To: Design
Subject: Kick-off, portable water-sampling boat

We need a small unmanned catamaran that measures water quality and brings back samples. Crews of water boards and contract laboratories will use it. Two people carry it from a van to a lake or slow river, and they do their own upkeep between jobs.

We plan 100 a year. Works cost should stay under 3,000 euros without the customer's sonde, and tooling under 40,000 euros in all.

- **Size and mass:** ready for the water it fits within 1,100 x 800 x 500 mm. It weighs at most 18 kg with sonde and empty bottles.
- **Running:** 4 hours at a survey speed of 1 m/s, and headway against a 1.5 m/s stream.
- **Water:** draught up to 150 mm. Weed, groundings and bumps into piers at survey speed are normal. If it floods, it must still float.
- **Sonde:** body 68 mm across and 317 mm long, 1.3 kg, 12 V, RS-485. Its probe tips sit 16 mm above its lower end and need 50 mm of water over them. The holder must also take instruments of up to 2 kg. The sonde comes out without tools.
- **Samples:** two of the laboratories' 500 ml bottles, 74 mm square and 141 mm tall. Each fills on command within 4 minutes, without water from the other sample.
- **Data:** it follows a planned track or a hand control, logs readings with time and position, and sends them ashore.
- **Surroundings:** outdoors and wet, IP65, 0 to 45 °C.
- **Safety:** no 12 mm test finger may reach whatever drives the boat through the water. One switch on deck stops everything that is driven.

We have a general plastics and metal shop with machining, cutting, forming, joining, printing and electronics assembly. Our usual suppliers cover mouldings, castings, laminates, extrusions, coatings and catalogue parts.

---

## What bank, pier and stream ask

- **Lift:** 18 kg plus 1 kg of samples is 186 N. Doubled for a jerk, each side carries 186 N.
- **Pier:** 1 m/s stopped in 10 mm, by fender and hull together, gives 1² / (2 x 0.010) = 50 m/s², about 5 g.
- **Stream:** I estimate 37.5 N of drag at 2 m/s, still to be tested. At 1.5 m/s that is 37.5 x (1.5/2)² = 21 N.
- **Energy:** a budget of 120 W for 4 hours is 480 Wh.

The boat should weigh about 15 kg. I float it at 16.6 kg for margin.

## Choices that fix the layout

| Question | Taken | Rejected, and why |
|---|---|---|
| Structure | One lower and one upper shell, each spanning both hulls and the bridge | Two closed hulls on a frame: needs a third dry box and sealed cable crossings |
| Shells | Vacuum-formed ASA | Injection moulding: tools for shells this size exceed 40,000 euros. Hand-laid laminate: hours of labour per shell against a 3,000 euro boat |
| Steering | Two fixed thrusters at different speeds | One thruster and rudder: it must give all 21 N, hangs unprotected between the hulls, and adds a servo |
| Motors | Flooded, with potted windings | Dry motor: its shaft seal is the only barrier between gritty water and the hull |
| Sampling | One pump per bottle | One pump and a valve: 300 mm of shared 6 mm hose holds 8 ml of old water |

## Shells whose walls vary

Formed walls average 3 mm but run from 1.5 to 4 mm. The main seam, the coaming and the bulkhead tops therefore lie in a nominal 1.5 mm bead of adhesive, which takes up the scatter. The hull is formed over a raised tool, so its inside is true for the bulkheads. The deck comes from a hollow tool, with its good side out.

I estimate the waterline at 78 mm above the keels. The seam's lower edge is at 112 mm, so it lies 34 mm above still water.

A 25 x 25 x 2 mm aluminium tube ties the hulls together. Suppose it carries the whole lift alone, with the weight at its middle. Then 186 N x 340 mm / 1,308 mm³ = 48 MPa, against about 170 MPa yield. Whether the deck's wall holds each handle at 186 N is still to be tested.

## Thrust from a shallow hull

A 68 mm propeller needs depth. A tunnel in each stern puts the shaft 17 mm above the keel, so it runs 61 mm under water, or 1.8 propeller radii. The nozzle then hangs below the keel. A slotted guard ahead of it, 28 mm deep, keeps weed out and carries the stern ashore.

Each thruster needs 10.5 N in the stream. With 80 mm pitch that is 10.5 x 0.08 / 2π = 0.13 N m. Doubled for losses it is 0.27 N m, and the direct-drive motor is rated at 0.35 N m. There is no reducer.

I estimate 37 N of static thrust. It pulls the shaft's collar against the rear bush, and the grip of the collar's set screw is still to be tested. Further along the load path:

- **Bush flange:** 37 N / 54 mm² = 0.7 MPa.
- **Bracket screws:** 37 N x 47 mm / (2 x 20 mm) = 43 N on each of two M4 screws. They clamp onto steel inserts, so the plastic does not creep under preload.

A ring at each end of the duct leaves radial gaps of 8 mm or less at the narrowest.

## Samples that do not mix

Each peristaltic pump squeezes a 4 mm bore tube against a 40 mm track. The tube holds 12.6 mm² x 107 mm = 1.3 ml per turn, and I count on 1 ml after the rollers' share. At 198 rpm a bottle fills in 2.5 minutes. The pinched tube is also the valve, and running backwards empties the line.

Lifting the water takes under 0.001 N m, so nearly all the torque goes into kneading the tube. The gear motor gives 0.2 N m rated and 0.5 N m peak. The need is still to be measured.

The pump heads stand in a wet bay that drains overboard through a trunk. The intake hoses run down the same trunk, whose foot holds the strainers at keel level.

## A sonde that lifts out

A slit clamp stays on the sonde and sets its depth. It stands on a ledge in a well, held by three snap arms. A pull of about 80 N is estimated to free it. With 500 N in the clamp screw, friction holds 0.15 x 2π x 500 = 470 N. A 2 kg instrument needs 100 N if the boat is set down at 5 g.

## Power, boards and cables

Each bow holds a bought 21.6 V, 13.5 Ah pack, which balances thrusters and sonde. Together they store 583 Wh. Each hull has its own fuse, relay and speed controller. The latching deck button opens both relays, which cuts thrusters and pumps.

Autopilot, radios, modem, motors and sockets are bought. Signal cables cross inside the bridge. Each thruster cable leaves through a transom socket and loops into the tail cone, which clamps its potted splices.

## Materials and processes at 100 boats a year

| Pieces | Material | Process | What it asks of the shape |
|---|---|---|---|
| Hull, deck, cover, coaming, weed guards | ASA | Vacuum forming, routing | Draft, rounded corners, loose fits on the free side |
| Bulkheads, floors, surrounds, blocks, battery trays | ASA | Laser; trays bent hot | Flat outlines |
| Hatch frames, pump pad | ASA | Routing | Flat-bottomed blind holes |
| Nozzles, motor bases, cones, propellers, pipes and their sockets, well head, sonde clamp, nose liner, roller carriers | PA12 | Powder printing | No tools; bores upright where roundness counts |
| Pump housings; rollers | Acetal | Milling; turning | Two set-ups; one chucking |
| Bearing tubes, shafts, collars | Stainless steel 316 | Turning; shafts ground | Both bush seats bored in one chucking |
| Shelves, brackets, backing, nut and jack plates | Aluminium 5052 | Laser, drilling | Flat |
| Cross tube | Aluminium 6063 | Sawing, drilling | Stock section |
| Hatches, handle plates | Phenolic laminate | Routing | Flat |
| Pump lids | Acrylic | Laser | Flat |
| Hatch and cover gaskets, lip seals; sonde disc | Foam; EPDM | Laser | Sheet thickness |
| Buoyancy blocks | Foam | Sawing | Straight cuts |
| Boards | FR4 | Board line | Standoff holes |

## Building it and reaching it again

1. Bond guards, trays, foam, bulkheads and cross tube to the hull.
2. Fit coaming, sockets and fittings to the loose deck, while both its faces can be reached.
3. Bond the deck on, then insert the three belly pipes from below.
4. Load the electronics shelves through the hatches. A shelf is 103 mm wide and the opening 105 mm.
5. Add pumps, fenders and thrusters, then packs, hatches, sonde, bottles and cover.

For service, two latches free the cover, and two thumb screws free a pump lid. A new tube also needs new ear clips. Four M4 screws free a thruster once it is unplugged.

## Check against the brief

| Target | Verdict |
|---|---|
| 1,100 x 800 x 500 mm | Met: about 990 x 710 x 440 mm over the cable loops, with both handles out and the sonde's bail raised |
| 18 kg | 15 kg estimated; to be weighed |
| 4 hours at 1 m/s | 583 / 120 = 4.9 hours; to be tested |
| 1.5 m/s stream | 21 N only holds the boat still. Rated torque gives 21 x 0.35 / 0.27 = 27 N, so 1.5 x √(27/21) = 1.7 m/s, or 0.2 m/s of headway; to be tested |
| Draught 150 mm | 78 + 28 = 106 mm estimated; to be tested |
| Weed, grounding, piers | To be tested |
| Floats when flooded | 5.3 litres of foam; to be tested |
| Probe tips 50 mm under | **Missed** as set: 78 - 36 = 42 mm. At 15 kg it is only about 36 mm, so before release the sonde must go 20 mm lower, for 36 + 20 = 56 mm. Clamp and rubber disc then meet its waist, so their grip has to be worked out. The model still has the sonde at the higher setting |
| 2 kg instrument | 470 N of grip against 100 N; to be tested |
| Sonde out without tools | Pull to be tested |
| Two bottles, 4 minutes, unmixed | 2.5 minutes, separate lines; to be tested |
| Track, hand control, logging, sending | Equipment fitted, with a 12 V and RS-485 deck socket for the sonde; to be tested |
| IP65, 0 to 45 °C | To be tested |
| 12 mm finger | **Missed** at the duct's rear: gaps of 8 mm or less stop the finger's body, but its narrow tip enters them by about 8 mm. At the duct's open rear end the blades start 12 mm in from the ring's outer face, which leaves 12 - 8 = 4 mm. The propeller's turning hub starts only 7 mm in, so the tip can touch it. Before release the ring must reach 3 mm further aft, which puts the hub 7 + 3 = 10 mm in; then to be tested |
| One stop switch | One button opens both relays; to be tested |
| 3,000 euros; 40,000 euros tooling | Not costed; parts, labour and tools must be added up before release. Formed shells, printed pieces and catalogue motors serve it |

Three weak spots stay open. The bridge's belly clears the water by only 23 mm, so chop will slap it; trials in waves must show whether it has to be raised. Sample volume is set by running time and drifts as a tube wears, so that time must be reset from a measured fill. Without the sonde the boat trims slightly bow down; the angle has to be worked out, and ballast added in the well if it is too much.

design.py (build123d, millimetres) builds the pieces and their assembly, and ends with product, the parts list, where each made piece names the folder of its shop programs. Part 1 of 4:

FILE: design.py
"""X runs aft from the bow fender, y to starboard, z up from the keels.
The whole boat is then lifted by the depth of its weed guards, which touch the floor."""

import functools
import math
from bisect import bisect

from build123d import *


PORT, STARBOARD = -1, 1
SIDES = (PORT, STARBOARD)

WALL = 3  # the mean; it runs from 1.5 in the deepest corners to 4, so what is cut to fit a moulding's free side lies in a bead of adhesive
BOND = 0.15  # bond line against a tool side, or under a flat piece that follows the wall
LAP = WALL + BOND
UNDER = WALL + 0.05  # where nuts and blocks bear on that side
MAIN_BOND = 1.5  # gap-filling adhesive against a free side; it is 0.5 to 3 thick as the wall varies
RIM_IN = WALL + MAIN_BOND
LEAN, HULL_LEAN = (math.tan(math.radians(draft)) for draft in (1.2, 3))  # the deck leaves a hollow tool, the hull a raised one
EDGE_R, TIP_R, BLEND_R = 6, 5, 7  # corners that the hot sheet can fill
SKIRT_Z, RIM_Z, SHEER_Z, DECK_Z = 112, 124, 132, 185
CREASE_Y, KNEE_Y, KNEE_Z = 282, 303, 165
# The decks' lines: x, inner skirt y, outer skirt y, inner crease y, outer crease y, knee y, knee z, top z
DECK_LINES = [(-10, 165, 204, 167, 201, 203.4, 129, 136.5),
              (50, 143, 228, 145, 224, 227, 135, 146.5),
              (110, 127, 250, 129.5, 240, 246, 146, 159),
              (170, 118, 269, 121, 253, 261, 156, 169.5),
              (230, 115, 288, 119, 264, 277, 162, 178),
              (290, 115, 301, 119, 274, 289, KNEE_Z, 183.4),
              (350, 115, 309, 119, 280, 298, KNEE_Z, DECK_Z),
              (440, 115, 314, 119, CREASE_Y, KNEE_Y, KNEE_Z, DECK_Z),
              (560, 115, 316, 119, CREASE_Y, KNEE_Y, KNEE_Z, DECK_Z),
              (900, 115, 316, 119, CREASE_Y, KNEE_Y, KNEE_Z, DECK_Z)]
# The hulls' lines: x, inner chine y, outer chine y, knuckle y, knuckle z, keel z
HULL_LINES = [(-10, 171.5, 190, 197.3, 119, 116),
              (20, 161, 188, 209, 114, 106),
              (50, 153, 187, 220, 106, 80),
              (80, 146.5, 187, 230, 101, 52),
              (110, 140.5, 191, 241, 97, 30),
              (140, 135.5, 199, 251, 93, 15),
              (170, 132, 213, 260, 90, 5),
              (200, 129.5, 232, 270, 86, 1),
              (230, 128, 248, 279, 83, 0),
              (290, 127, 264, 292, 78, 0),
              (350, 127, 271, 300, 74, 0),
              (440, 127, 275, 305, 71, 0),
              (560, 127, 277, 307, 70, 0),
              (900, 127, 277, 307, 70, 0)]
STATIONS = range(-10, 891, 30)
BOW = ((29, 220), (12, 157))  # outer and inner corner of the slanted tip
TRANSOM_X, TRANSOM_TOP_X = 884, 842
QUARTER = ((TRANSOM_X, 295), (861, 316))
BOSS_X, BOSS_Y, BOSS_Z, BOSS_R = 236, 199, 188, 35
STEP_X, STEP_Z = 823, 65
ROOF_Z, BELLY_Z, BELLY_Y, BELLY_X = 111, 101, 58, (270, 730)
# The channel in the nose's starboard side rises above the level main seam, so a bonded liner forms it
CHANNEL_Y, CHANNEL_W, CHANNEL_X, CHANNEL_R, CHANNEL_DROP = 60, 22, (180, 234), 4, 66  # the drop is from the cover's seam
LINER_T, LINER_LAP, LINER_X = 3, 10, 219
# The thruster's tunnel shares the step's roof, which lies under water at every load
THRUST_Y, TUNNEL_Z, TUNNEL_W, RAMP_X, FIN_R = 208, STEP_Z, (48, 42), (642, 776), 9

# Bridge and front cover. Each plan size at the lap joint, with its change up to the top:
# nose x, nose face x and y, corner x and y, waist y, rear x and y
TOWER = [(199.4, 43.5), (203.4, 43.5), (79.3, 0), (242.8, 22), (128.2, -23), (141, -23), (776.4, -17), (139, -23)]
TOWER_Z, TOWER_KNEE, WAIST_X = (100, 330), 140, 610
ROOF, ROOF_BLEND = [(190, 289.5), (435, 322.5), (474, 230.5), (800, 203.5)], 32
SHOULDER = ((244, 83, 296.5), (427, 97, 321), (262, 108, 279))
WEDGE, WEDGE_Y = [(190, 312.5), (327, 308)], (67, 84)
SEAM_X, SEAM_Z, SEAM_SLOPE, SEAM_GAP = 463, 256, 8.7, 0.12
COAMING_H, COAMING_LAP, COAMING_R, COVER_SQUEEZE, COVER_LIFT, NOTCH = 12, 24, 3.5, 1.8, 120, (20, 3)
# The coaming's middle is sunk to a wet bay for the pump heads, which drains overboard; x from the seam's rear end
BAY_X, BAY_L, BAY_W, BAY_R, BAY_Z, BAY_DRAFT, BAY_EDGE = -123, 184, 172, 22, 216, 5, 5
BAY_GROMMET_Z, VENT_Z, VENT_D = 233, 240, 12
TRAY_X, TRAY_Y, TRAY_Z, TRAY_R, TRAY_BULGE = (481, 759), 104, 196, 24, (632, 113)
POCKET_X, POCKET_Z = 581, 124  # depth
PAYLOAD_PITCH, PAYLOAD_NUT_D = (122, 160), 6
# Hollows behind the bridge's corners, which keep the wall even there: diameter, and a centre or three points of an arc
DECK_HOLLOWS = [(24, (254, 105, 180), (253, 116, 169), (244, 124, 164)), (24, (251, 102, 176), (250, 114, 166), (242, 128, 165)),
                (14, (753, 120, 200), (765, 123, 180), (794, 143, 169))]
HULL_HOLLOWS = [(26, (240, 133, 117.5)), (27, (245, 129, 121.5))]

# Hatches, handles, latches, fenders
HATCH_X, HATCH_Y, HATCH_L, HATCH_W, HATCH_T, HATCH_R = 531, 210.5, 356, 139, 4, 5
HATCH_PITCH = (113, 121)
OPENING_L, OPENING_W, OPENING_R = 318, 105, 8
GASKET_T, GASKET_SQUEEZE, SPACER_D = 3, 1, 7  # a spacer round each screw limits the squeeze
GASKET_BAND, GASKET_PAD_D = 6, 14  # narrow, so that the hatch stays flat between its screws, with a pad round each spacer
FRAME_L, FRAME_W, FRAME_T, INSERT_D, INSERT_DEPTH = 353, 133, 10, 5, 8
HANDLE_SPAN, HANDLE_PITCH, WEBBING_T, HANDLE_LIFT = 102, 11.5, 3, {PORT: 0, STARBOARD: 38}
PLATE_L, PLATE_W, PLATE_T = 30, 26, 2.5
BACKING_W, BACKING_T = 16, 3
LATCH_X, LATCH_Z, LATCH_LEAN, LATCH_T, LATCH_BEND, LATCH_OPEN = 310, 206, 11, 12, 20, 90
LATCH_SCREWS, KEEPER_Y, LATCH_PIN, LATCH_SEAT, LATCH_SLOT, LATCH_STRETCH = (0, 13), 57, (6.5, 10), 12, 9, 2
FENDER_H, FENDER_T, STRIP_H, STRIP_T = 24, 13, 20, 6
STRIP_X, FENDER_INNER_X = (302, 797), (216, 784)

# Deck fittings
SOCKET_W, SOCKET_PITCH, SOCKET_D, SOCKET_T = 31, 24, 20, 3  # 20 mm circular connector with a square flange
BARREL_D, BARREL_H, SOCKET_DEPTH = 22, 13, 20
SEAL_T, JACK_SEAL_T, SEAL_SET = 1.5, 0.5, 0.8  # flat rubber seals, and the share of their thickness that is left when they are screwed down
CATCH_Z, CATCH_DEPTH = (4.7, 5.8), 0.5  # hook of the plug's latch, in a groove of the barrel
CHARGE_AT, DATA_AT, BUTTON_AT, JACK_AT = (798, 255), (762, -162), (762, -199), (816, -202)
WHIP_AT, BLADE_AT, GLAND_AT = (799, 158), (821, 212), (300, 202)
COMPASS_AT, GNSS_AT = (231, -198), (233, 198)
PLUG_Y, PLUG_Z, PLUG_L = 212, 157, 68
CABLE_LOOP = ((952, 204, 14), (984, 160, 85), (963, 88, 114), (938, 32, 118))  # thruster cable: x, z and how steeply it falls
BUTTON_D, BUTTON_DEPTH, SMA_D, SMA_PITCH, SMA_DEPTH = 19, 22, 6.35, 0.706, 14  # SMA: 1/4-36 UNS
JACK_W, JACK_T, JACK_PITCH, JACK_PLATE = 12.7, 1.6, 8.6, 20
BILGE_Y, BILGE_Z, BILGE_D, BILGE_FLANGE, BILGE_THREAD = 165, 97, 16, 2, 10  # each hull drains through its transom when stood on end

# Bottles and sonde
BOTTLE_X, BOTTLE_Y, BOTTLE_W, BOTTLE_H, NECK_D = 537, 43, 74, 141, 50
CAP_Z, CAP_H, CAP_FLUTES, ELBOW_Z, ELBOW_DIP = 240, 28, 8, 281, 8
HOSE_D, HOSE_BORE, HOSE_BEND, GROMMET_Z, GROMMET_HOLE = 9, 6, 24, 244.5, 13
GROMMET_STEM, GROMMET_BORE, GROMMET_RAMP = 13.6, 8.6, 2  # squeezed by a fifth between hole and hose
SONDE_X, SONDE_D, GUARD_D, SONDE_Z = 667, 68, 65, (20, 337)  # lower end
SONDE_WAIST, SONDE_SCREW_Z = (211, 271), 285
BAIL_ANGLE, BAIL_SPAN, BAIL_L, BAIL_DIP, EYE_Z = 56, 46, 56, 15, 10
DISC_D, DISC_T = 136, 3
WELL_D, WELL_WALL, LEDGE_Z, WELL_SCREW = 100, 3, 174, (44, -58)
WELL_HOLE = WELL_D + 2 * WELL_WALL + 0.4
CLAMP_D, CLAMP_H, CLAMP_R, CLAMP_JAW = 99.2, 20, 42, 8
ARM_T, ARM_SPAN, ARM_SLOT, BARB, BARB_Z = 3, 30, 1.5, 0.7, (7.5, 9.7, 10.4)  # the clamp's three snap arms

# Three flanged pipes lead through the bridge: the sonde's well, the pump bay's trunk and the bottle pocket's drain
WELL_PIPE_D, TRUNK_X, TRUNK_D, DRAIN_D, PIPE_WALL = 75, 398, 32, 14, 2
PIPE_FLOAT, PIPE_LAND, PIPE_FLANGE, PIPE_SEAT, PIPE_SHORT, LEAD_IN = 1.5, 11, 2.5, 14, 2, 1
# The trunk runs on under the belly as a strut, whose foot clamps both strainers with their tips at keel level
STRAINER_D, STRAINER_L, STRAINER_GRIP, STRAINER_PITCH, BARB_L = 16, 38, 17, 24, 12
STRUT_TOP, STRUT_FOOT, STRUT_WALL = 24, (28, 13), 2.5  # half axes
FOOT_Z, FOOT_H, FOOT_JAW, FOOT_SLIT, SPILL_D = STRAINER_L - STRAINER_GRIP, 10, 5.5, (1.5, 40), 8

# Inside the hulls
BULKHEAD_X, BULKHEAD_T, FLOOR_X, FLOOR_T, FLOOR_RAIL, LIMBER = (322, 738), 3, 526, 10, 12, 9
PIP_Y, PIP_W, FILLET_W = 151, 6, 3  # the deck stops on a pip of each bulkhead; outboard of it the adhesive forms a fillet on both faces
LEAK_AT, LEAK_SIZE = (505, 250), (24, 14, 6)  # aft of the packs, where bilge water gathers before it reaches them
TUBE_W, TUBE_WALL, TUBE_EDGE, TUBE_L, TUBE_SCREWS, TUBE_PILOT = 25, 2, 1, 560, (150, 260), 3.3
TUBE_Z = ROOF_Z + LAP + TUBE_W / 2
HULL_Y, LANE_Z, HAND_W, HAND_TOP = HATCH_Y, 158, 130, 170
PACK_X, PACK_Y, PACK_L, PACK_W, PACK_H, PACK_DRAW = 288, 196, 140, 72, 78, 158  # in the bows, where the packs balance thrusters and sonde
STRAP_W, STRAP_T = 20, 1.5
CRADLE_T, CRADLE_L, CRADLE_PLAY, CRADLE_LIP, CRADLE_STOP, CRADLE_SLOT = 3, 128, (1.6, 0.5), 24, (50, 30), (46, 50)
PACK_Z = LAP + CRADLE_T
CRADLE_ROOM = (PACK_W + 2 * CRADLE_PLAY[0], PACK_H + CRADLE_PLAY[1])
CRADLE_TOP = PACK_Z + CRADLE_ROOM[1] + CRADLE_T
SHELF_X, SHELF_Z, SHELF_T, SHELF_W, SHELF_DRAW, SHELF_EAR = (519, 751), 80, 2, 103, 75, 5
STANDOFF_D, STANDOFF_H, BOARD_T, BOARD_R = 4.2, 10, 1.6, 3
POWER_X, POWER_SIZE, SAMPLER_X, SAMPLER_SIZE, BOARD_EDGE = 585, (78, 100), 665, (76, 100), 4.5
POWER_PLUGS = {"battery": (-31, -24), "drive": (30, -24), "charge": (-32, 14), "button": (32, 8), "aux": (16, 42), "pilot": (-10, 43)}
SAMPLER_PLUGS = {"supply": (-30, 28), "port pump": (-31, -4), "starboard pump": (-31, -26), "sonde": (31, 14), "modem": (31, -12), "pilot": (14, -43)}
MODEM_X, AUTOPILOT_X, RECEIVER_X, MODULE_H, RECEIVER_PITCH = 728, 653, 702, 12, 34
ESC_PITCH, ESC_W, ESC_H, ESC_FOOT = 66, 24, 14, 3
BOW_FOAM_Y, KEEL_FOAM_Y = 186, 203
BOW_FOAM, KEEL_FOAM = (188, 104, 66), (148, 128, 72, 55)

# Thrusters, whose z runs forward from the nozzle's trailing edge
THRUST_X = 845
NOZZLE_L, NOZZLE_R, NOZZLE_T, DUCT_R, PAD_H, PAD_Z, PAD_PITCH = 50, 41, 2.6, 35, 43, 25, (16, 18)
ARM_ANGLES, ARM_SCREW, TAB_R, TAB_W, TAB_L = (45, 135, 225, 315), (39.4, 5.5), 37.4, 9, 11
HUB_R, HUB_T, PROP_R, PROP_PITCH, BLADES = 18.5, 3, 34, 80, 3
WEB_Z, FLANGE_Z, FLANGE_D, FLANGE_SCREW_R = (-4, 2), 7, 28, 10.5
LEAD_D, LEAD_HOLE, LEAD_ANGLES = 2.4, 3, (65, 90, 115)  # three phase leads of 1.5 mm2
TUBE_D, TUBE_END, STATOR_D, STATOR_Z = 12, 27, 26, (10, 26)
BUSH_D, BUSH_L, BUSH_FLANGE, END_PLAY = 5.5, 6, (9.5, 0.75), 0.2  # flanged polymer bush 4 x 5.5 x 6 in a seat reamed H7
SHAFT_D, SHAFT_Z, SHAFT_EDGE, SEAT_EDGE = 4, (-11, 34), 0.4, 0.3
JOURNAL_D, SHAFT_TAPER_Z = 3.96, (28, 28.5)  # the journal runs free in the pressed-in bushes; a taper leads to the rotor's seat
ROTOR_D, ROTOR_Z, ROTOR_END, ROTOR_SCREW_R = 33, (9, 34), 5.4, 9
COLLAR_D, COLLAR_BORE, COLLAR_L, COLLAR_Z = 10, 4.03, 6, WEB_Z[0] - BUSH_FLANGE[1]
CONE_L, CONE_SEAT, CONE_TIP, CONE_ROOM, CONE_SCREW, CONE_JAW = 58, 5, 7, (12.6, 27), (11, -30), 4
POT_D, POT_Z, JACKET_Z, SPLICE_D, SPLICE_L, SPLICE_R = 13, (-56, -24), -44, 4, 15, 2.6  # resin holds 12 mm of the cable's jacket and seals the splices
MOUNT_X, MOUNT_PITCH, MOUNT_T, MOUNT_SIZE, MOUNT_STEM = 852, (20, 96), 4, (32, 110), (49, 40)
BLOCK_X, BLOCK_L, BLOCK_W, BLOCK_T = -13, 60, 112, 8
STUD_D, STUD_HOLE, STUD_L, STUD_HEAD = 8, 8.1, 12, (12, 2.5)  # the block's headed inserts reach through the hull and stand 1 mm proud of it
MOUNT_Z = TUNNEL_Z + UNDER + BLOCK_T - STUD_L
THRUST_Z = MOUNT_Z - MOUNT_T - PAD_H  # 1.5 propeller radii or more under the water
GUARD_X, GUARD_W, GUARD_DROP, GUARD_T = (635, 735, 787), (50, 40), 28, 4  # nose, knee and rear edge; half widths at the hull and at the floor
GUARD_FLANGE, GUARD_RUN, GUARD_FRAME = (167, 128), 25, (260, 170)
GUARD_SLOT, GUARD_SLOTS, GUARD_BAR = (42, 10), (3, 6), 4
SURROUND_T, INLET_R, LIP_SEAL_R = 6, 38.5, 44  # the plate before the nozzle, its bore, and the foam ring that the nozzle's lip presses
RING_R, RING_T, RING_L = 27, 1.6, 7  # keeps fingers out of both ends of the duct
MOTOR_CABLE_D = 8

# Pumps: the heads stand in the wet bay, the motors hang under its floor
PUMP_X, PUMP_Y, PAD_SIZE = 296, 43, (64, 152)
HEAD_L, HEAD_W, HEAD_H, HEAD_R, HEAD_FLOOR, HEAD_DRAIN, HEAD_SEAT, HEAD_COUNTERBORE = 52, 60, 23, 6, 4, 5.6, 16.5, 6
TRACK_R, PUMP_TUBE_D, PUMP_TUBE_BORE, PUMP_TUBE_Z, LEG_L, SLOT_W = 20, 6, 4, 13.5, 32, 5.6  # the legs' clips stop on the head
ROLLER_D, ROLLER_L, ROLLER_R, ROLLER_BORE, ROLLER_EDGE, ROLLERS = 12, 9.4, 12.5, 3.1, 0.4, 3
CARRIER_D, CARRIER_H, CHEEK_T, PIN_D, PIN_L = 33, 17, 3.5, 3, 16
LID_T, CORNER_PITCH, MOTOR_PITCH, SMALL_INSERT_D = 3, (38, 50), 20, 4
MOTOR_D, MOTOR_L, MOTOR_HOLE, PILOT_D, PILOT_H, MOTOR_SHAFT_D, MOTOR_FLAT = 28, 66, 29, 12, 2, 6, 2.5
O_RING_R, O_RING_CORD, GROOVE_W, GROOVE_DEPTH = 17.5, 2, 2.5, 1.6

CLEAR = {2.5: 2.7, 3: 3.4, 4: 4.5}  # clearance holes for M2.5, M3 and M4
PITCH = {2.5: 0.45, 3: 0.5, 4: 0.7}
COUNTERSINK_D = 6.8  # for ISO 10642 M3
LOW = (Align.CENTER, Align.CENTER, Align.MIN)
CUT = Mode.SUBTRACT
SEAM = Plane(Location((SEAM_X, 0, SEAM_Z), (0, -SEAM_SLOPE, 0)))
KEEL = Pos(Z=GUARD_DROP)


# ---------------------------------------------------------------- Lofted bodies of the three mouldings
# Each takes an inset: 0 gives the outside, WALL the room within.

def fair(table, x):
    """The row of a table of lines at x, on curves that pass through its rows and never overshoot them."""
    def slope(k, i):
        rates = [(table[j + 1][i] - table[j][i]) / (table[j + 1][0] - table[j][0]) for j in (max(k - 1, 0), min(k, len(table) - 2))]
        return 2 * rates[0] * rates[1] / sum(rates) if rates[0] * rates[1] > 0 else 0
    k = min(max(bisect([row[0] for row in table], x) - 1, 0), len(table) - 2)
    step = table[k + 1][0] - table[k][0]
    t = (x - table[k][0]) / step
    return [(1 + 2 * t) * (1 - t) ** 2 * table[k][i] + t * (1 - t) ** 2 * step * slope(k, i)
            + t * t * (3 - 2 * t) * table[k + 1][i] + t * t * (t - 1) * step * slope(k + 1, i) for i in range(1, len(table[0]))]


def deck_corners(x):
    """Section of a deck: y, z and how far each corner's rounding reaches. The first side is the open one."""
    inner, outer, crease_in, crease_out, knee_y, knee_z, top = fair(DECK_LINES, x)
    sheer, low = min(SHEER_Z, knee_z - 6), TOWER_Z[0]
    return [(inner - LEAN * (RIM_Z - low), low, 0), (outer + LEAN * (RIM_Z - low), low, 0), (outer - LEAN * (sheer - RIM_Z), sheer, 1.5),
            (knee_y, knee_z, 2), (crease_out, top, 5), (crease_in, top, 6.5), (inner + LEAN * (sheer - RIM_Z), sheer, 1.5)]


def hull_corners(x):
    """Section of a hull, whose rim lies inside the deck's skirt."""
    (inner, outer), (next_inner, next_outer) = fair(DECK_LINES, x)[:2], fair(DECK_LINES, x + 1)[:2]
    inner += RIM_IN * math.hypot(1, next_inner - inner)
    outer -= RIM_IN * math.hypot(1, next_outer - outer)
    chine_in, chine_out, knuckle_y, knuckle_z, keel = fair(HULL_LINES, x)
    band, over = max(SKIRT_Z - 2, knuckle_z + 6), 12
    flare, tuck = HULL_LEAN * over, HULL_LEAN * (RIM_Z - band)
    return [(outer + flare, RIM_Z + over, 0), (inner - flare, RIM_Z + over, 0), (inner + tuck, band, 1.5),
            (chine_in, keel, 8), (chine_out, keel, 7), (knuckle_y, knuckle_z, 2.5), (outer - tuck, band, 1.5)]


def station(corners, x, inset):
    """The rounded section at x, moved in by inset square to the skin."""
    here, ahead = ([Vector(y, z) for y, z, _ in corners(x + step)] for step in (0, 1))
    after = lambda items, k: items[(k + 1) % len(items)]
    sides = [after(here, k) - here[k] for k in range(len(here))]
    ways = [side.normalized() for side in sides]
    inward = [Vector(-way.Y, way.X) for way in ways]
    shifts = [inset * math.hypot(1, (ahead[k] - here[k] + after(ahead, k) - after(here, k)).dot(inward[k]) / 2) for k in range(len(here))]
    shifts[0] = -inset
    tips = []
    for k, (_, _, reach) in enumerate(corners(x)):
        turn = math.atan2(ways[k - 1].cross(ways[k]).Z, ways[k - 1].dot(ways[k]))
        if abs(turn) > 0.3:
            tip = here[k] + inward[k - 1] * shifts[k - 1] + ways[k - 1] * ((shifts[k - 1] * math.cos(turn) - shifts[k]) / math.sin(turn))
        else:
            tip = here[k] + inward[k - 1] * ((shifts[k - 1] + shifts[k]) / 2) - ways[k - 1] * (inset * math.tan(turn / 2))
        reach = reach and max(min(reach, sides[k - 1].length / 2, sides[k].length / 2) - inset * math.tan(turn / 2), 0.5)
        tips.append((Vector(x, tip.X, tip.Y), reach))
    edges = []
    for k, (tip, reach) in enumerate(tips):
        following, onward = after(tips, k)
        coming, going = (tip - tips[k - 1][0]).normalized(), (following - tip).normalized()
        if reach:
            edges.append(Edge.make_bezier(tip - coming * reach, tip, tip + going * reach, weights=[1, math.sqrt((1 + coming.dot(going)) / 2), 1]))
        edges.append(Edge.make_line(tip + going * reach, following - going * onward))
    return Wire(edges)


def behind(solid, inset, *points):
    """The solid without what lies before the plane through three points (counter-clockwise from outside), moved in by inset."""
    a, b, c = map(Vector, points)
    normal = (b - a).cross(c - a).normalized()
    return solid.split(Plane(a - normal * inset, z_dir=normal), keep=Keep.BOTTOM).solids().sort_by(SortBy.VOLUME)[-1]


def upright(a, b, z, lean):
    """Three points of the wall from a to b in plan at height z, which leans in by lean going up."""
    a, b = Vector(*a, z), Vector(*b, z)
    along = (b - a).normalized()
    return a, b, b + Vector(-along.Y * lean, along.X * lean, 1)


def rounded(solid, radius, where=lambda p: True, hollow=False):
    """The solid with a fillet on its sharp outside edges, or on its hollow ones, whose middles lie where asked for."""
    sides, sharp = {}, []
    for face in solid.faces():
        for edge in face.edges():
            sides.setdefault(edge, []).append(face)
    for edge, faces in sides.items():
        if len(faces) == 2 and edge.length > 1e-3 and where(p := edge @ 0.5):
            m, n = (face.normal_at(p) for face in faces)
            if m.get_angle(n) > 2 and solid.is_inside(p + (m - n).normalized() * 0.05 / max((m - n).length, 0.2), 1e-7) == hollow:
                sharp.append(edge)
    return solid.fillet(radius, sharp).solid()


def softened(solid, inset, where, radius=EDGE_R):
    """Rounds the outside edges; on the inside they fill a little."""
    return rounded(solid, radius - 0.9 * inset, where)


def moved_in(points, inset):
    """An open line of corners, moved to its right by inset."""
    points = [Vector(p) for p in points]
    rights = [Vector((b - a).Y, -(b - a).X).normalized() for a, b in zip(points, points[1:])]
    return [tuple(p + (m + n) * (inset / (1 + m.dot(n))))[:2] for p, m, n in zip(points, rights[:1] + rights, rights + rights[-1:])]


def slab(outline, reach=400):
    """An outline in x and z, drawn out to both sides."""
    return Solid.extrude(Face(Wire.make_polygon([(x, -reach, z) for x, z in outline])), (0, 2 * reach, 0))


def under(line, inset):
    """All that lies under a line in x and z, lowered by inset."""
    line = moved_in(line, inset)
    return slab([*line, (line[-1][0], 0), (line[0][0], 0)])


def over_seam(height):
    """All that lies higher than that above the cover's seam, ahead of the bottles."""
    return Solid.make_box(400, 400, 200, Plane(SEAM.from_local_coords((-385, -200, height)), SEAM.x_dir, SEAM.z_dir))


def both_sides(solid):
    return solid, solid.mirror(Plane.XZ)


def joined(first, *others):
    return first.fuse(*others).solid()


TRANSOM = ((TRANSOM_X, 0), QUARTER[0])
TRANSOM_RAKE = (TRANSOM_X - TRANSOM_TOP_X) / (DECK_Z - SHEER_Z)


@functools.cache
def sponson(inset):
    """The starboard deck: slanted bow, raked transom, cut quarter, and the boss for a sensor."""
    solid = Solid.make_loft([station(deck_corners, x, inset) for x in STATIONS])
    for wall in (upright(*BOW, RIM_Z, LEAN), upright(*TRANSOM, RIM_Z, LEAN), upright(*QUARTER, RIM_Z, LEAN),
                 upright(*TRANSOM, SHEER_Z, TRANSOM_RAKE), upright(*QUARTER, SHEER_Z, 0.75)):
        solid = behind(solid, inset, *wall)
    solid = softened(solid, inset, lambda p: p.Z > TOWER_Z[0] + 2, TIP_R)
    radius, height = BOSS_R - inset * math.tan(math.pi / 8), 22
    boss = Solid.make_cone(radius + height, radius, height, Plane((BOSS_X, BOSS_Y, BOSS_Z - inset - height)))
    boss = softened(boss, inset, lambda p: p.Z > BOSS_Z - 5)
    return rounded(joined(solid, boss), BLEND_R - 1 + inset, hollow=True)


def tower_sizes(z):
    rise = (math.hypot(z - TOWER_KNEE, 10) + z - TOWER_KNEE) / 2 / (TOWER_Z[1] - TOWER_KNEE)
    return [low + change * rise for low, change in TOWER]


def tower_level(z, sizes, inset, tighter):
    """The bridge's plan at one height: bowed nose, corner facets, bowed sides, straight back."""
    nose, face_x, face_y, corner_x, corner_y, waist, rear_x, rear_y = sizes
    _, face, corner, _ = moved_in([(2 * nose - face_x, 0), (face_x, face_y), (corner_x, corner_y), (corner_x + 100, corner_y + 6)], inset)
    left, right = ([Vector(x, side * y, z) for x, y in (face, corner, (WAIST_X, waist - inset), (rear_x - inset, rear_y - inset))] for side in SIDES)
    level = Face(Wire([Edge.make_three_point_arc(left[0], (nose + inset, 0, z), right[0]), Edge.make_line(*right[:2]),
                       Edge.make_three_point_arc(*right[1:]),
                       Edge.make_line(right[3], left[3]), Edge.make_three_point_arc(*left[:0:-1]), Edge.make_line(left[1], left[0])]))
    level = level.fillet_2d(12 - tighter, level.vertices().filter_by_position(Axis.X, WAIST_X, TRANSOM_X))
    return level.fillet_2d(max(8 - tighter, 3), level.vertices().filter_by_position(Axis.X, 0, WAIST_X)).outer_wire()


@functools.cache
def tower(inset):
    """The sides of bridge and cover, before they are roofed."""
    levels = [TOWER_Z[0] + k * (TOWER_Z[1] - TOWER_Z[0]) / 16 for k in range(17)]
    return Solid.make_loft([tower_level(z, tower_sizes(z), inset * 1.015 + LEAN * (z - RIM_Z), inset) for z in levels])


def roofed(inset, line):
    solid = (tower(inset) & rounded(under(line, inset), ROOF_BLEND + inset, hollow=True)).solid()
    a, b, c = SHOULDER
    solid = behind(behind(solid, inset, a, b, c), inset, *[(x, -y, z) for x, y, z in (a, c, b)])
    return solid if inset > WALL else softened(solid, inset, lambda p: p.Z > TOWER_Z[0] + 1)


@functools.cache
def bridge(inset):
    return roofed(inset, ROOF)


def recess(grow):
    """The tray for the sonde, with the deep pocket for the bottles at its front."""
    with BuildSketch(Plane.XY.offset(245)) as plan:
        with Locations((sum(TRAY_X) / 2, 0)):
            RectangleRounded(TRAY_X[1] - TRAY_X[0] + 2 * grow, 2 * (TRAY_Y + grow), TRAY_R + grow)
        with Locations((TRAY_BULGE[0], 0)):
            Circle(TRAY_BULGE[1] + grow)
        fillet(plan.vertices().filter_by_position(Axis.X, TRAY_BULGE[0] - 70, TRAY_BULGE[0] + 70), 40 - grow)
    solid = Solid.extrude_taper(-plan.sketch.face(), (0, 0, -135), 5)
    floor = under([(400, POCKET_Z), (POCKET_X - 5, POCKET_Z), (POCKET_X, TRAY_Z), (800, TRAY_Z)], grow)
    floor = rounded(floor, 7 - grow, lambda p: abs(p.Y) < 1 and p.Z > TRAY_Z - 5 and p.X < 700)
    return rounded(solid.cut(floor).solid(), BLEND_R + grow, lambda p: p.Z < 240)


@functools.cache
def deck_body(inset):
    """Both decks and the bridge, before its front is cut open for the cover."""
    solid = softened(bridge(inset).cut(recess(inset)).solid(), inset, lambda p: p.X > SEAM_X and p.Z > TRAY_Z - 5)
    solid = joined(solid, *both_sides(sponson(inset)))
    return rounded(solid, BLEND_R + inset, lambda p: abs(p.Y) > 100 and TOWER_Z[0] + 1 < p.Z < TRAY_Z, hollow=True)


@functools.cache
def cover_body(inset):
    """The cover's outside, with the wedge that rises between its shoulders."""
    (x0, z0), (x1, z1) = moved_in([ROOF[0], WEDGE[1]], inset - 0.3)
    notch = slab([(x0, z0), (x1 + 30, z1 + 30 * (z1 - z0) / (x1 - x0)), (x1 + 30, 350), (x0, 350)], 150)
    notch = behind(notch, -inset, *upright((WEDGE[0][0], WEDGE_Y[0]), (WEDGE[1][0], WEDGE_Y[1]), WEDGE[1][1], -0.15))
    notch = rounded(notch, 1 + inset, lambda p: abs(p.Y) < 100 and x0 + 10 < p.X < x1 and p.Z < 330)
    solid = roofed(inset, [*WEDGE, *ROOF[1:]]).cut(*both_sides(notch)).solid()
    return solid if inset else rounded(solid, 1.5, lambda p: p.Z > 280)


def tunnel_arch(grow):
    low, high = TUNNEL_W
    return [(THRUST_Y + y, z) for y, z in moved_in([(-low - 2, -20), (-high, TUNNEL_Z), (high, TUNNEL_Z), (low + 2, -20)], -grow)]


def ramp_z(x):
    return TUNNEL_Z * (x - RAMP_X[0]) / (RAMP_X[1] - RAMP_X[0])


def stern_hollow(inset):
    """The step in the stern and the thruster's tunnel that runs into it."""
    step = slab([*moved_in([(STEP_X - 2, -20), (STEP_X + 6, STEP_Z), (950, STEP_Z)], -inset), (950, -20)])
    tunnel = Solid.extrude(Face(Wire.make_polygon([(550, y, z) for y, z in tunnel_arch(inset)])), (350, 0, 0))
    tunnel = behind(tunnel, -inset, (RAMP_X[0], 0, 0), (RAMP_X[1], 0, TUNNEL_Z), (RAMP_X[1], 1, TUNNEL_Z))
    tunnel = rounded(tunnel, 20 + inset, lambda p: abs(p.Y - THRUST_Y) < 1 and p.X < STEP_X and p.Z > 50)
    hollow = rounded(joined(step, tunnel).split(Plane.XY.offset(-15)).solid(), FIN_R - inset, hollow=True)
    return rounded(hollow, 8 + inset, lambda p: p.X < 880 and abs(p.Y) < 390 and p.Z > 0)


@functools.cache
def demihull(inset):
    """The starboard hull."""
    solid = Solid.make_loft([station(hull_corners, x, inset) for x in STATIONS])
    for wall in (BOW, TRANSOM, QUARTER):
        solid = behind(solid, inset + RIM_IN, *upright(*wall, RIM_Z, -HULL_LEAN))
    return softened(solid.cut(stern_hollow(inset)).solid(), inset, lambda p: p.Z < RIM_Z + 11)


def underside_of_bridge(inset):
    nose, face_x, face_y, corner_x, corner_y, waist, rear_x, rear_y = tower_sizes(RIM_Z)
    sizes = (nose, face_x, face_y, 2 * corner_x - face_x, 2 * corner_y - face_y, waist + 50, rear_x, rear_y + 50)
    span = Solid.make_loft([tower_level(z, sizes, inset + RIM_IN + HULL_LEAN * (RIM_Z - z), inset + 1) for z in (ROOF_Z + inset, RIM_Z + 8)], ruled=True)
    return softened(span, inset, lambda p: p.Z < RIM_Z).cut(*both_sides(Solid.make_box(900, 100, 200, Plane((0, 135, 0))))).solid()


def channel(grow=0):
    """The channel in the bridge's nose."""
    with BuildSketch(Plane.XY.offset(BELLY_Z)) as plan:
        with Locations((sum(CHANNEL_X) / 2, CHANNEL_Y)):
            RectangleRounded(CHANNEL_X[1] - CHANNEL_X[0] + 2 * grow, CHANNEL_W + 2 * grow, CHANNEL_R + grow)
    return Solid.extrude(plan.sketch.face(), (0, 0, 100)).split(SEAM.offset(grow - CHANNEL_DROP), Keep.BOTTOM).solid()


@functools.cache
def hull_body(inset):
    """Both hulls and the bridge's underside with its shallow belly."""
    span = underside_of_bridge(inset)
    with BuildSketch(Plane.XY.offset(BELLY_Z + inset)) as plan:
        with Locations((sum(BELLY_X) / 2, 0)):
            RectangleRounded(BELLY_X[1] - BELLY_X[0] - inset, 2 * BELLY_Y - inset, 14 - inset / 2)
    belly = Solid.extrude_taper(plan.sketch.face(), (0, 0, ROOF_Z + 1 - BELLY_Z), -37)
    span = rounded(joined(span, softened(belly, inset, lambda p: p.Z < BELLY_Z + inset + 1)), 9 + inset, hollow=True)
    solid = joined(span, *both_sides(demihull(inset)))
    return rounded(solid, BLEND_R + inset, lambda p: abs(p.Y) < 130 and p.Z < RIM_Z + 7, hollow=True)


# ---------------------------------------------------------------- Places. A fitting's z points out of the face that it sits on.

def facing(at, normal, across=(1, 0, 0)):
    normal = Vector(normal).normalized()
    return Plane(at, x_dir=Vector(across) - normal * normal.dot(Vector(across)), z_dir=normal).location


def grid(pitch, counts=(2, 2)):
    """A centred pattern of places."""
    return [Pos(pitch[0] * (i - (counts[0] - 1) / 2), pitch[1] * (j - (counts[1] - 1) / 2)) for i in range(counts[0]) for j in range(counts[1])]


def each(places, pattern):
    """The pattern, set down at each of the places."""
    return [place * spot for place in places for spot in pattern]


def on_deck(x, y):
    top, onward = (fair(DECK_LINES, x + step)[-1] for step in (0, 1))
    return facing((x, y, top), (top - onward, 0, 1))


def first_hit(solid, start, way):
    return min(solid.find_intersection_points(Axis(start, way)), key=lambda hit: (hit[0] - Vector(start)).length)


@functools.cache
def latch_seats():
    """On the sides of the bridge, with y up along the latch."""
    up = Vector(0, 0, 1).rotate(Axis.Y, -LATCH_LEAN)
    hits = [first_hit(tower(0), (LATCH_X, side * 200, LATCH_Z), (0, -side, 0)) for side in SIDES]
    return [facing(point, normal, up.cross(normal)) for point, normal in hits]


@functools.cache
def grommet_seats():
    """On the slope behind the cover."""
    return [facing(*first_hit(bridge(0), (BOTTLE_X, side * BOTTLE_Y, GROMMET_Z), (-1, 0, 0)), (0, 1, 0)) for side in SIDES]


@functools.cache
def pump_bay(grow):
    """The room of the pump bay, drawn square to the seam, with a level floor."""
    with BuildSketch(SEAM.offset(COAMING_H + 5)) as plan:
        with Locations((BAY_X, 0)):
            RectangleRounded(BAY_L + 2 * grow, BAY_W + 2 * grow, BAY_R + grow)
    solid = Solid.extrude_taper(-plan.sketch.face(), SEAM.z_dir * -80, BAY_DRAFT).split(Plane.XY.offset(BAY_Z - grow)).solid()
    return rounded(solid, BAY_EDGE + grow, lambda p: p.Z < BAY_Z + 1)


def in_bay(y, z):
    """On the bay's rear wall."""
    point, outward = first_hit(pump_bay(0), (TRUNK_X, y, z), (1, 0, 0))
    return facing(point, -outward, (0, 1, 0))


def below(depth):
    """Upside down, under a face."""
    return Location((0, 0, -depth), (180, 0, 0))


HATCHES = [Pos(HATCH_X, side * HATCH_Y, DECK_Z) for side in SIDES]
HATCH_HOLES = grid(HATCH_PITCH, (4, 2))
HANDLES = [facing((HATCH_X, side * (CREASE_Y + KNEE_Y) / 2, (DECK_Z + KNEE_Z) / 2), (0, side * (DECK_Z - KNEE_Z), KNEE_Y - CREASE_Y),
                  (-side, 0, 0)) for side in SIDES]
HANDLE_PLATES, PLATE_HOLES = grid((HANDLE_SPAN, 0), (2, 1)), grid((HANDLE_PITCH, 0), (2, 1))
LATCH_HOLES, KEEPER = [Pos(0, y) for y in LATCH_SCREWS], Pos(0, KEEPER_Y)
SOCKET_SEATS = [*[on_deck(CHARGE_AT[0], side * CHARGE_AT[1]) for side in SIDES], on_deck(*DATA_AT) * Rot(Z=180),
                *[facing((TRANSOM_X - TRANSOM_RAKE * (PLUG_Z - SHEER_Z), side * PLUG_Y, PLUG_Z), (1, 0, TRANSOM_RAKE)) for side in SIDES]]
SOCKETS, SOCKET_HOLES = each(SOCKET_SEATS, [Pos(Z=SEAL_SET * SEAL_T)]), grid((SOCKET_PITCH, SOCKET_PITCH))
DECK_SOCKETS, TRANSOM_SOCKETS = SOCKETS[:3], SOCKETS[3:]
ANTENNAS = [*[on_deck(WHIP_AT[0], side * WHIP_AT[1]) for side in SIDES], on_deck(*BLADE_AT)]
BOW_GLANDS = [on_deck(GLAND_AT[0], side * GLAND_AT[1]) * Pos(Z=0.05) for side in SIDES]
BUTTON, JACK_SEAT, JACK_HOLES = on_deck(*BUTTON_AT), on_deck(*JACK_AT), grid((JACK_PITCH, JACK_PITCH))
JACK = JACK_SEAT * Pos(Z=SEAL_SET * JACK_SEAL_T)
BILGE_DRAINS = [facing((TRANSOM_X - RIM_IN - HULL_LEAN * (RIM_Z - BILGE_Z), side * BILGE_Y, BILGE_Z), (1, 0, -HULL_LEAN), (0, 1, 0)) for side in SIDES]
LEAK_SENSORS = [Pos(LEAK_AT[0], side * LEAK_AT[1], UNDER) for side in SIDES]
TRAY = Pos(SONDE_X, 0, TRAY_Z)
PAYLOAD_POINTS = each([TRAY], grid(PAYLOAD_PITCH))
CLAMP, CLAMP_ARMS = Pos(SONDE_X, 0, LEDGE_Z), [Rot(Z=angle - ARM_SPAN / 2) for angle in (60, 180, 300)]
BAIL, EYES = Pos(SONDE_X, 0, SONDE_Z[1]) * Rot(Z=-BAIL_ANGLE), grid((BAIL_SPAN, 0), (2, 1))
BOTTLES = [Pos(BOTTLE_X, side * BOTTLE_Y) for side in SIDES]
TRUNK, DRAIN, BAY_FLOOR = Pos(TRUNK_X, 0, BAY_Z), Pos(BOTTLE_X, 0, POCKET_Z), Pos(PUMP_X, 0, BAY_Z)
BAY_GROMMETS, VENT = [in_bay(side * BOTTLE_Y, BAY_GROMMET_Z) for side in SIDES], in_bay(0, VENT_Z)
STRAINERS = [Pos(TRUNK_X + side * STRAINER_PITCH / 2, 0, STRAINER_L) * below(0) for side in SIDES]
FOOT_SCREW = Pos(0, 0, FOOT_Z + FOOT_H / 2 - BELLY_Z) * Rot(X=90)
CROSS_TUBE = Pos(BULKHEAD_X[0] + BULKHEAD_T + TUBE_W / 2, 0, TUBE_Z)
TUBE_HOLES = [Pos(-TUBE_W / 2, side * y) * Rot(Y=-90) for side in SIDES for y in TUBE_SCREWS]
PACKS = [Pos(PACK_X, side * PACK_Y, PACK_Z) for side in SIDES]
SHELVES = [Pos(0, side * HULL_Y, SHELF_Z) for side in SIDES]
POWER_BOARDS, SAMPLER_BOARD = each(SHELVES, [Pos(POWER_X, 0, STANDOFF_H)]), SHELVES[0] * Pos(SAMPLER_X, 0, STANDOFF_H)
POWER_HOLES, SAMPLER_HOLES = (grid([side - 2 * BOARD_EDGE for side in size]) for size in (POWER_SIZE, SAMPLER_SIZE))
BOARD_HOLES = each(POWER_BOARDS, POWER_HOLES) + each([SAMPLER_BOARD], SAMPLER_HOLES)
MODEM, AUTOPILOT = SHELVES[0] * Pos(MODEM_X, 0, SHELF_T), SHELVES[1] * Pos(AUTOPILOT_X, 0, SHELF_T) * Rot(Z=90)
RADIO, RC_RECEIVER, GNSS_RECEIVER = each([SHELVES[1] * Pos(RECEIVER_X, 0, SHELF_T)], grid((0, RECEIVER_PITCH), (1, 3)))
CONTROLLER, ESC_HOLES = Pos(FLOOR_X + FLOOR_T / 2, 0) * Rot(Z=90), grid((ESC_PITCH, 0), (2, 1))
CONTROLLERS = each(SHELVES, [Pos(Z=SHELF_T) * CONTROLLER])
MOUNTS, MOUNT_HOLES = [Pos(MOUNT_X, side * THRUST_Y, MOUNT_Z) for side in SIDES], grid(MOUNT_PITCH)
THRUSTERS = [facing((THRUST_X, side * THRUST_Y, THRUST_Z), (-1, 0, 0), (0, -1, 0)) for side in SIDES]
PAD_HOLES = each([Pos(0, PAD_H, PAD_Z) * Rot(X=-90)], grid(PAD_PITCH))
ARM_HOLES = [Rot(Z=angle) * Pos(ARM_SCREW[0], 0, ARM_SCREW[1]) * Rot(Y=90) for angle in ARM_ANGLES]
FLANGE_HOLES, ROTOR_HOLES = grid((2 * FLANGE_SCREW_R, 0), (2, 1)), grid((2 * ROTOR_SCREW_R, 0), (2, 1))
LEAD_HOLES = [Rot(Z=angle) * Pos(FLANGE_SCREW_R, 0) for angle in LEAD_ANGLES]
COLLAR_SCREW = Pos(0, -COLLAR_D / 2, COLLAR_Z - COLLAR_L / 2) * Rot(X=90)
BUSH_SEATS = [below(-WEB_Z[0]), Pos(Z=TUBE_END)]
CONE_HALVES, CONE_JOINT = [Rot(Z=0), Rot(Z=180)], Pos(CONE_JAW, *CONE_SCREW) * Rot(Y=90)
GUARDS, SURROUND = [Pos(0, side * THRUST_Y) for side in SIDES], Plane.YZ.offset(GUARD_X[2]).location
PUMP_SEATS = grid((0, 2 * PUMP_Y), (1, 2))
PUMPS, MOTOR_HOLES = each([BAY_FLOOR], PUMP_SEATS), grid((MOTOR_PITCH, 0), (2, 1))
LID_HOLES, FOOT_HOLES = grid(CORNER_PITCH)[::3], grid(CORNER_PITCH)[1:3]
ROLLER_SEATS = [Rot(Z=180 + 360 * k / ROLLERS) * Pos(ROLLER_R, 0, PUMP_TUBE_Z) for k in range(ROLLERS)]
TUBE_BEND = TRACK_R - PUMP_TUBE_D / 2
TUBE_ENDS = [Pos(LEG_L, side * TUBE_BEND, PUMP_TUBE_Z) * Rot(Y=90) for side in SIDES]


def socket_hole(d):
    """The hole in a floor for the spigot of a pipe's socket."""
    return d + 2 * PIPE_WALL + 0.5


def deck_holes():
    """All that is drilled in the deck moulding, by diameter."""
    return {CLEAR[2.5]: each([JACK_SEAT], JACK_HOLES),
            CLEAR[3]: each(SOCKET_SEATS, SOCKET_HOLES) + each(latch_seats(), LATCH_HOLES),
            CLEAR[4]: each(HATCHES, HATCH_HOLES) + each(each(HANDLES, HANDLE_PLATES), PLATE_HOLES) + [JACK_SEAT, TRAY * Pos(*WELL_SCREW)],
            PAYLOAD_NUT_D: PAYLOAD_POINTS, 6.5: ANTENNAS, 8.2: BOW_GLANDS, socket_hole(DRAIN_D): [DRAIN],
            GROMMET_HOLE: grommet_seats(), BUTTON_D + 0.5: [BUTTON], SOCKET_D + 0.5: SOCKET_SEATS}


def hull_holes():
    return {STUD_D + 0.5: each(each(MOUNTS, MOUNT_HOLES), [below(MOUNT_Z - TUNNEL_Z)]), BILGE_D + 0.5: BILGE_DRAINS,
            DRAIN_D + 2 * PIPE_FLOAT: [Pos(BOTTLE_X, 0, BELLY_Z) * below(0)]}


def hull_openings():
    """Where the two large pipes pass the belly: x and diameter."""
    return [(SONDE_X, WELL_PIPE_D + 2 * PIPE_FLOAT), (TRUNK_X, TRUNK_D + 2 * PIPE_FLOAT)]


def coaming_holes():
    pattern = {CLEAR[3]: each(PUMPS, FOOT_HOLES) + each(latch_seats(), [LATCH_HOLES[1] * Pos(Z=-RIM_IN)]), VENT_D + 0.2: [VENT],
               GROMMET_HOLE: BAY_GROMMETS + each(grommet_seats(), [Pos(Z=-RIM_IN)])}
    return {d: each([SEAM.location.inverse()], places) for d, places in pattern.items()}


def coaming_notches():
    """In the lower edge of its foot, for the nut of each latch's lower screw."""
    return [Pos(*tuple(SEAM.to_local_coords((seat * Pos(Z=-RIM_IN)).position))[:2], -COAMING_LAP) for seat in latch_seats()]


def bay_openings():
    return {MOTOR_HOLE: PUMPS, socket_hole(TRUNK_D): [TRUNK]}


def cover_holes():
    return {CLEAR[3]: [SEAM.location.inverse() * seat * KEEPER for seat in latch_seats()]}


# ---------------------------------------------------------------- Features that many pieces share

def spun(outline):
    return Solid.revolve(Face(Wire.make_polygon([(r, 0, z) for r, z in outline])), 360, Axis.Z)


def turned(outline, mode=Mode.ADD):
    """Revolves an outline of radii and heights about z."""
    add(spun(outline), mode=mode)


def round_bar(d, low, high, mode=Mode.ADD):
    add(Solid.make_cylinder(d / 2, high - low, Plane.XY.offset(low)), mode=mode)


def hexagon(flats, low, high, mode=Mode.ADD):
    """A hexagon with its corners turned off at both ends."""
    corner = flats / math.sqrt(3)
    prism = Solid.extrude(Face(Wire.make_polygon([Vector(corner, 0, low).rotate(Axis.Z, 60 * k) for k in range(6)])), (0, 0, high - low))
    edge = min(0.06 * flats, 0.3 * (high - low))
    outline = [(0, low), (flats / 2 - 0.05, low), (corner + 0.05, low + edge), (corner + 0.05, high - edge), (flats / 2 - 0.05, high), (0, high)]
    add(prism if mode == CUT else prism & spun(outline), mode=mode)


def plate(length, width, radius, low, high, mode=Mode.ADD):
    """A block with round corners."""
    with BuildSketch(Plane.XY.offset(low)) as plan:
        RectangleRounded(length, width, radius)
    add(Solid.extrude(plan.sketch.face(), (0, 0, high - low)), mode=mode)


def holes(places, d, low, high):
    add([place * Solid.make_cylinder(d / 2, high - low, Plane.XY.offset(low)) for place in places], mode=CUT)


def through_wall(pattern):
    add([place * Solid.make_cylinder(d / 2, 2 * WALL + 4, Plane.XY.offset(-WALL - 2)) for d, places in pattern.items() for place in places], mode=CUT)


def top_edges(part):
    return part.edges().group_by(Axis.Z)[-1]


def piped(path, d, bore=0):
    """A rod or a hose along a path."""
    start = Plane(path @ 0, z_dir=path % 0)
    return Solid.sweep(Face(Wire.make_circle(d / 2, start), [Wire.make_circle(bore / 2, start)] if bore else None), path)


def bends(corners, radius):
    """Where each bend of a run through these corners begins and ends: point and direction."""
    corners = [Vector(corner) for corner in corners]
    ways = [(b - a).normalized() for a, b in zip(corners, corners[1:])]
    marks = [(corners[0], ways[0])]
    for corner, coming, going in zip(corners[1:], ways, ways[1:]):
        reach = radius * math.tan(math.radians(coming.get_angle(going)) / 2)
        marks += [(corner - coming * reach, coming), (corner + going * reach, going)]
    return marks + [(corners[-1], ways[-1])]


def run(corners, radius):
    """Straights and arcs through these corners."""
    marks = bends(corners, radius)
    return Wire([Edge.make_tangent_arc(a, way, b) if k % 2 else Edge.make_line(a, b) for k, ((a, way), (b, _)) in enumerate(zip(marks, marks[1:]))])

# ---------------------------------------------------------------- Mouldings

def hollows(table):
    solids = [piped(Wire(Edge.make_three_point_arc(*points)), d) if points[1:] else Pos(*points) * Solid.make_sphere(d / 2) for d, *points in table]
    return [solid for one in solids for solid in both_sides(one)]


def make_hull():
    outside, inside = hull_body(0), hull_body(WALL)
    with BuildPart() as hull:
        add(outside)
        add(inside, mode=CUT)
        add(hollows(HULL_HOLLOWS), mode=CUT)
        split(bisect_by=Plane.XY.offset(RIM_Z), keep=Keep.BOTTOM)
        add(channel(), mode=CUT)
        for x, d in hull_openings():
            holes([Pos(x, 0)], d, BELLY_Z - 1, ROOF_Z)
        through_wall(hull_holes())
    return hull.part


def make_deck():
    outside, inside, pattern = deck_body(0), deck_body(WALL), deck_holes()
    with BuildPart() as deck:
        add(outside)
        add(inside, mode=CUT)
        add(hollows(DECK_HOLLOWS), mode=CUT)
        split(bisect_by=Plane.XY.offset(SKIRT_Z))
        add([over_seam(0), channel()], mode=CUT)
        with Locations(*HATCHES):
            plate(OPENING_L, OPENING_W, OPENING_R, -WALL - 1, 1, CUT)
        holes([TRAY], WELL_HOLE, -WALL - 1, 1)
        through_wall(pattern)
    return deck.part


def liner_face():
    """Behind the skirt, the liner's flange round the channel."""
    width, front = CHANNEL_W + 2 * LINER_LAP, CHANNEL_X[0]
    block = Solid.make_box(LINER_X - front, width, 100, Plane((front, CHANNEL_Y - width / 2, ROOF_Z)))
    return block.split(SEAM.offset(LINER_LAP - CHANNEL_DROP), Keep.BOTTOM).solid()


def make_nose_liner():
    """Bonded in the hull, on whose floor and rim it stops; the main seam's adhesive runs on round its mouth."""
    level, (front, back), width = Plane.XY.offset(RIM_Z + BOND), CHANNEL_X, CHANNEL_W + 2 * LINER_LAP
    room = joined(underside_of_bridge(LAP).split(level, Keep.BOTTOM).solid(), tower(RIM_IN).split(level).solid())
    foot = Solid.make_box(back + LINER_LAP - front, width, LAP + LINER_T, Plane((front, CHANNEL_Y - width / 2, ROOF_Z)))
    with BuildPart() as liner:
        add([foot, liner_face(), channel(LINER_T)])
        add(room, mode=Mode.INTERSECT)
        add(channel(), mode=CUT)
    return liner.part


def make_seam_adhesive():
    """Fills the lap between the hull's rim and the deck's skirt"""
    skirt, rim = deck_body(WALL), hull_body(0)
    mouth = liner_face().split(Plane.XY.offset(RIM_Z)).cut(tower(RIM_IN)) & tower(WALL)
    with BuildPart() as bead:
        add(skirt)
        split(bisect_by=Plane.XY.offset(SKIRT_Z))
        split(bisect_by=Plane.XY.offset(RIM_Z), keep=Keep.BOTTOM)
        add(rim, mode=CUT)
        add(mouth)
        add(channel(), mode=CUT)
    return bead.part


def bridge_band(inset, low, high):
    """The bridge between two heights over the seam, standing on the seam."""
    solid = tower(inset) & rounded(under(ROOF, inset), ROOF_BLEND + inset, hollow=True) & over_seam(low)
    return SEAM.to_local_coords(solid).split(Plane.XY.offset(high), Keep.BOTTOM).solid()


@functools.cache
def coaming_body(inset):
    """The coaming's outside or inside: one wall that lies in the deck's adhesive below the seam, and has play in the cover above it."""
    low = -COAMING_LAP - 5
    solid = rounded(bridge_band(RIM_IN + inset, low, COAMING_H - inset), COAMING_R - 0.8 * inset, lambda p: p.Z > low + 1)
    return rounded(solid.cut(SEAM.to_local_coords(pump_bay(inset))).solid(), 4 - inset, lambda p: p.Z > 0)


def make_coaming():
    """Shuts the bridge's rim: the cover sits round it, and the pump heads stand in its bay. It is bonded over 21 mm, and placed by
    the two upper latch screws and the two grommets, whose holes in it and in the deck are drilled from the tool sides"""
    outside, inside, pattern, notches = coaming_body(0), coaming_body(WALL), coaming_holes(), coaming_notches()
    room, skin = (SEAM.to_local_coords(pump_bay(grow)) for grow in (0, WALL))
    with BuildPart() as coaming:
        add(outside)
        add(inside, mode=CUT)
        split(bisect_by=Plane.XY.offset(-COAMING_LAP))
        with Locations(*notches):
            Box(NOTCH[0], 16, NOTCH[1], align=LOW, mode=CUT)
        add(skin.split(Plane.XY.offset(-COAMING_LAP), Keep.BOTTOM).cut(room))
        through_wall(pattern | {d: each([SEAM.location.inverse()], places) for d, places in bay_openings().items()})
    return coaming.part


def make_coaming_adhesive():
    """Fills the lap between the coaming and the bridge's rim, whatever the deck's wall is there"""
    deck, low, inverse = SEAM.to_local_coords(bridge(WALL)), -COAMING_LAP - 5, SEAM.location.inverse()
    coaming = rounded(bridge_band(RIM_IN, low, COAMING_H), COAMING_R, lambda p: p.Z > low + 1)
    pattern = {CLEAR[3]: each([inverse], each(latch_seats(), LATCH_HOLES[1:])), GROMMET_HOLE: each([inverse], grommet_seats())}
    with BuildPart() as bead:
        add(deck)
        split(bisect_by=Plane.XY.offset(NOTCH[1] - COAMING_LAP))
        split(bisect_by=Plane.XY, keep=Keep.BOTTOM)
        add(coaming, mode=CUT)
        for d, places in pattern.items():
            holes(places, d, -2 * RIM_IN, 0)
    return bead.part


def make_front_cover():
    outside, inside, pattern = SEAM.to_local_coords(cover_body(0)), SEAM.to_local_coords(cover_body(WALL)), cover_holes()
    with BuildPart() as cover:
        add(outside)
        add(inside, mode=CUT)
        split(bisect_by=Plane.XY.offset(SEAM_GAP))
        through_wall(pattern)
    return cover.part


def make_cover_gasket():
    """Lies on the coaming; the latches draw the cover's tapered sides down over its edge, which keeps spray out of the drained bay.
    It touches any wall of the cover over 1.2 mm"""
    outline = section(SEAM.to_local_coords(bridge(WALL - COVER_SQUEEZE)), Plane.XY.offset(COAMING_H), mode=Mode.PRIVATE).face()
    with BuildPart() as gasket:
        extrude(Pos(Z=-COAMING_H) * outline, GASKET_T, (0, 0, 1))
        with Locations((BAY_X, 0)):
            plate(BAY_L + 2 * BAY_EDGE, BAY_W + 2 * BAY_EDGE, BAY_R + BAY_EDGE, 0, GASKET_T, CUT)
    return gasket.part


# ---------------------------------------------------------------- Structure inside the hulls
# Bulkheads and floors lie flat: x outboard from the hull's middle, y up.

def across_hull(x, decked):
    """The outline of a plate that stands across a hull at x."""
    _, _, inner, chine_in, chine_out, knuckle, outer = [corner[:2] for corner in hull_corners(x)]
    *_, knee_y, knee_z, top = fair(DECK_LINES, x)
    points = [chine_in, inner, (inner[0], SHEER_Z), (inner[0] + 2, top), (deck_corners(x)[4][0], top), (knee_y - 1, knee_z), (outer[0], SHEER_Z),
              outer, knuckle, chine_out]
    fitted, bedded = (moved_in([points[-1], *points, points[0]], inset)[1:-1] for inset in (LAP, RIM_IN))
    points = [(y - HULL_Y, z) for y, z in (*fitted[:3], *bedded[3:6], *fitted[6:])]
    with BuildSketch() as plan:
        Polygon(*points[::-1], align=None)
        if not decked:
            split(bisect_by=Plane.XZ.offset(-SHELF_Z))
        if x > RAMP_X[0]:
            (left, low), (left_top, high), (right_top, _), (right, _) = tunnel_arch(LAP)
            roof = ramp_z(x + BULKHEAD_T) + LAP * math.hypot(1, ramp_z(RAMP_X[0] + 1))
            closing = (left_top - left) * (roof - low) / (high - low)
            Polygon(*[(y - HULL_Y, z) for y, z in ((left, low), (right, low), (right - closing, roof), (left + closing, roof))], align=None, mode=CUT)
            split(bisect_by=Plane.ZX.offset(LAP + LIMBER))  # lets bilge water out of the fins
        fillet(plan.vertices().filter_by(lambda v: v.Y < 10 or v.Y > KNEE_Z + 5), 7)
        if decked:
            with Locations((PIP_Y - HULL_Y, top - RIM_IN)):
                Rectangle(PIP_W, 2 * (RIM_IN - LAP))
    return plan.sketch.face()
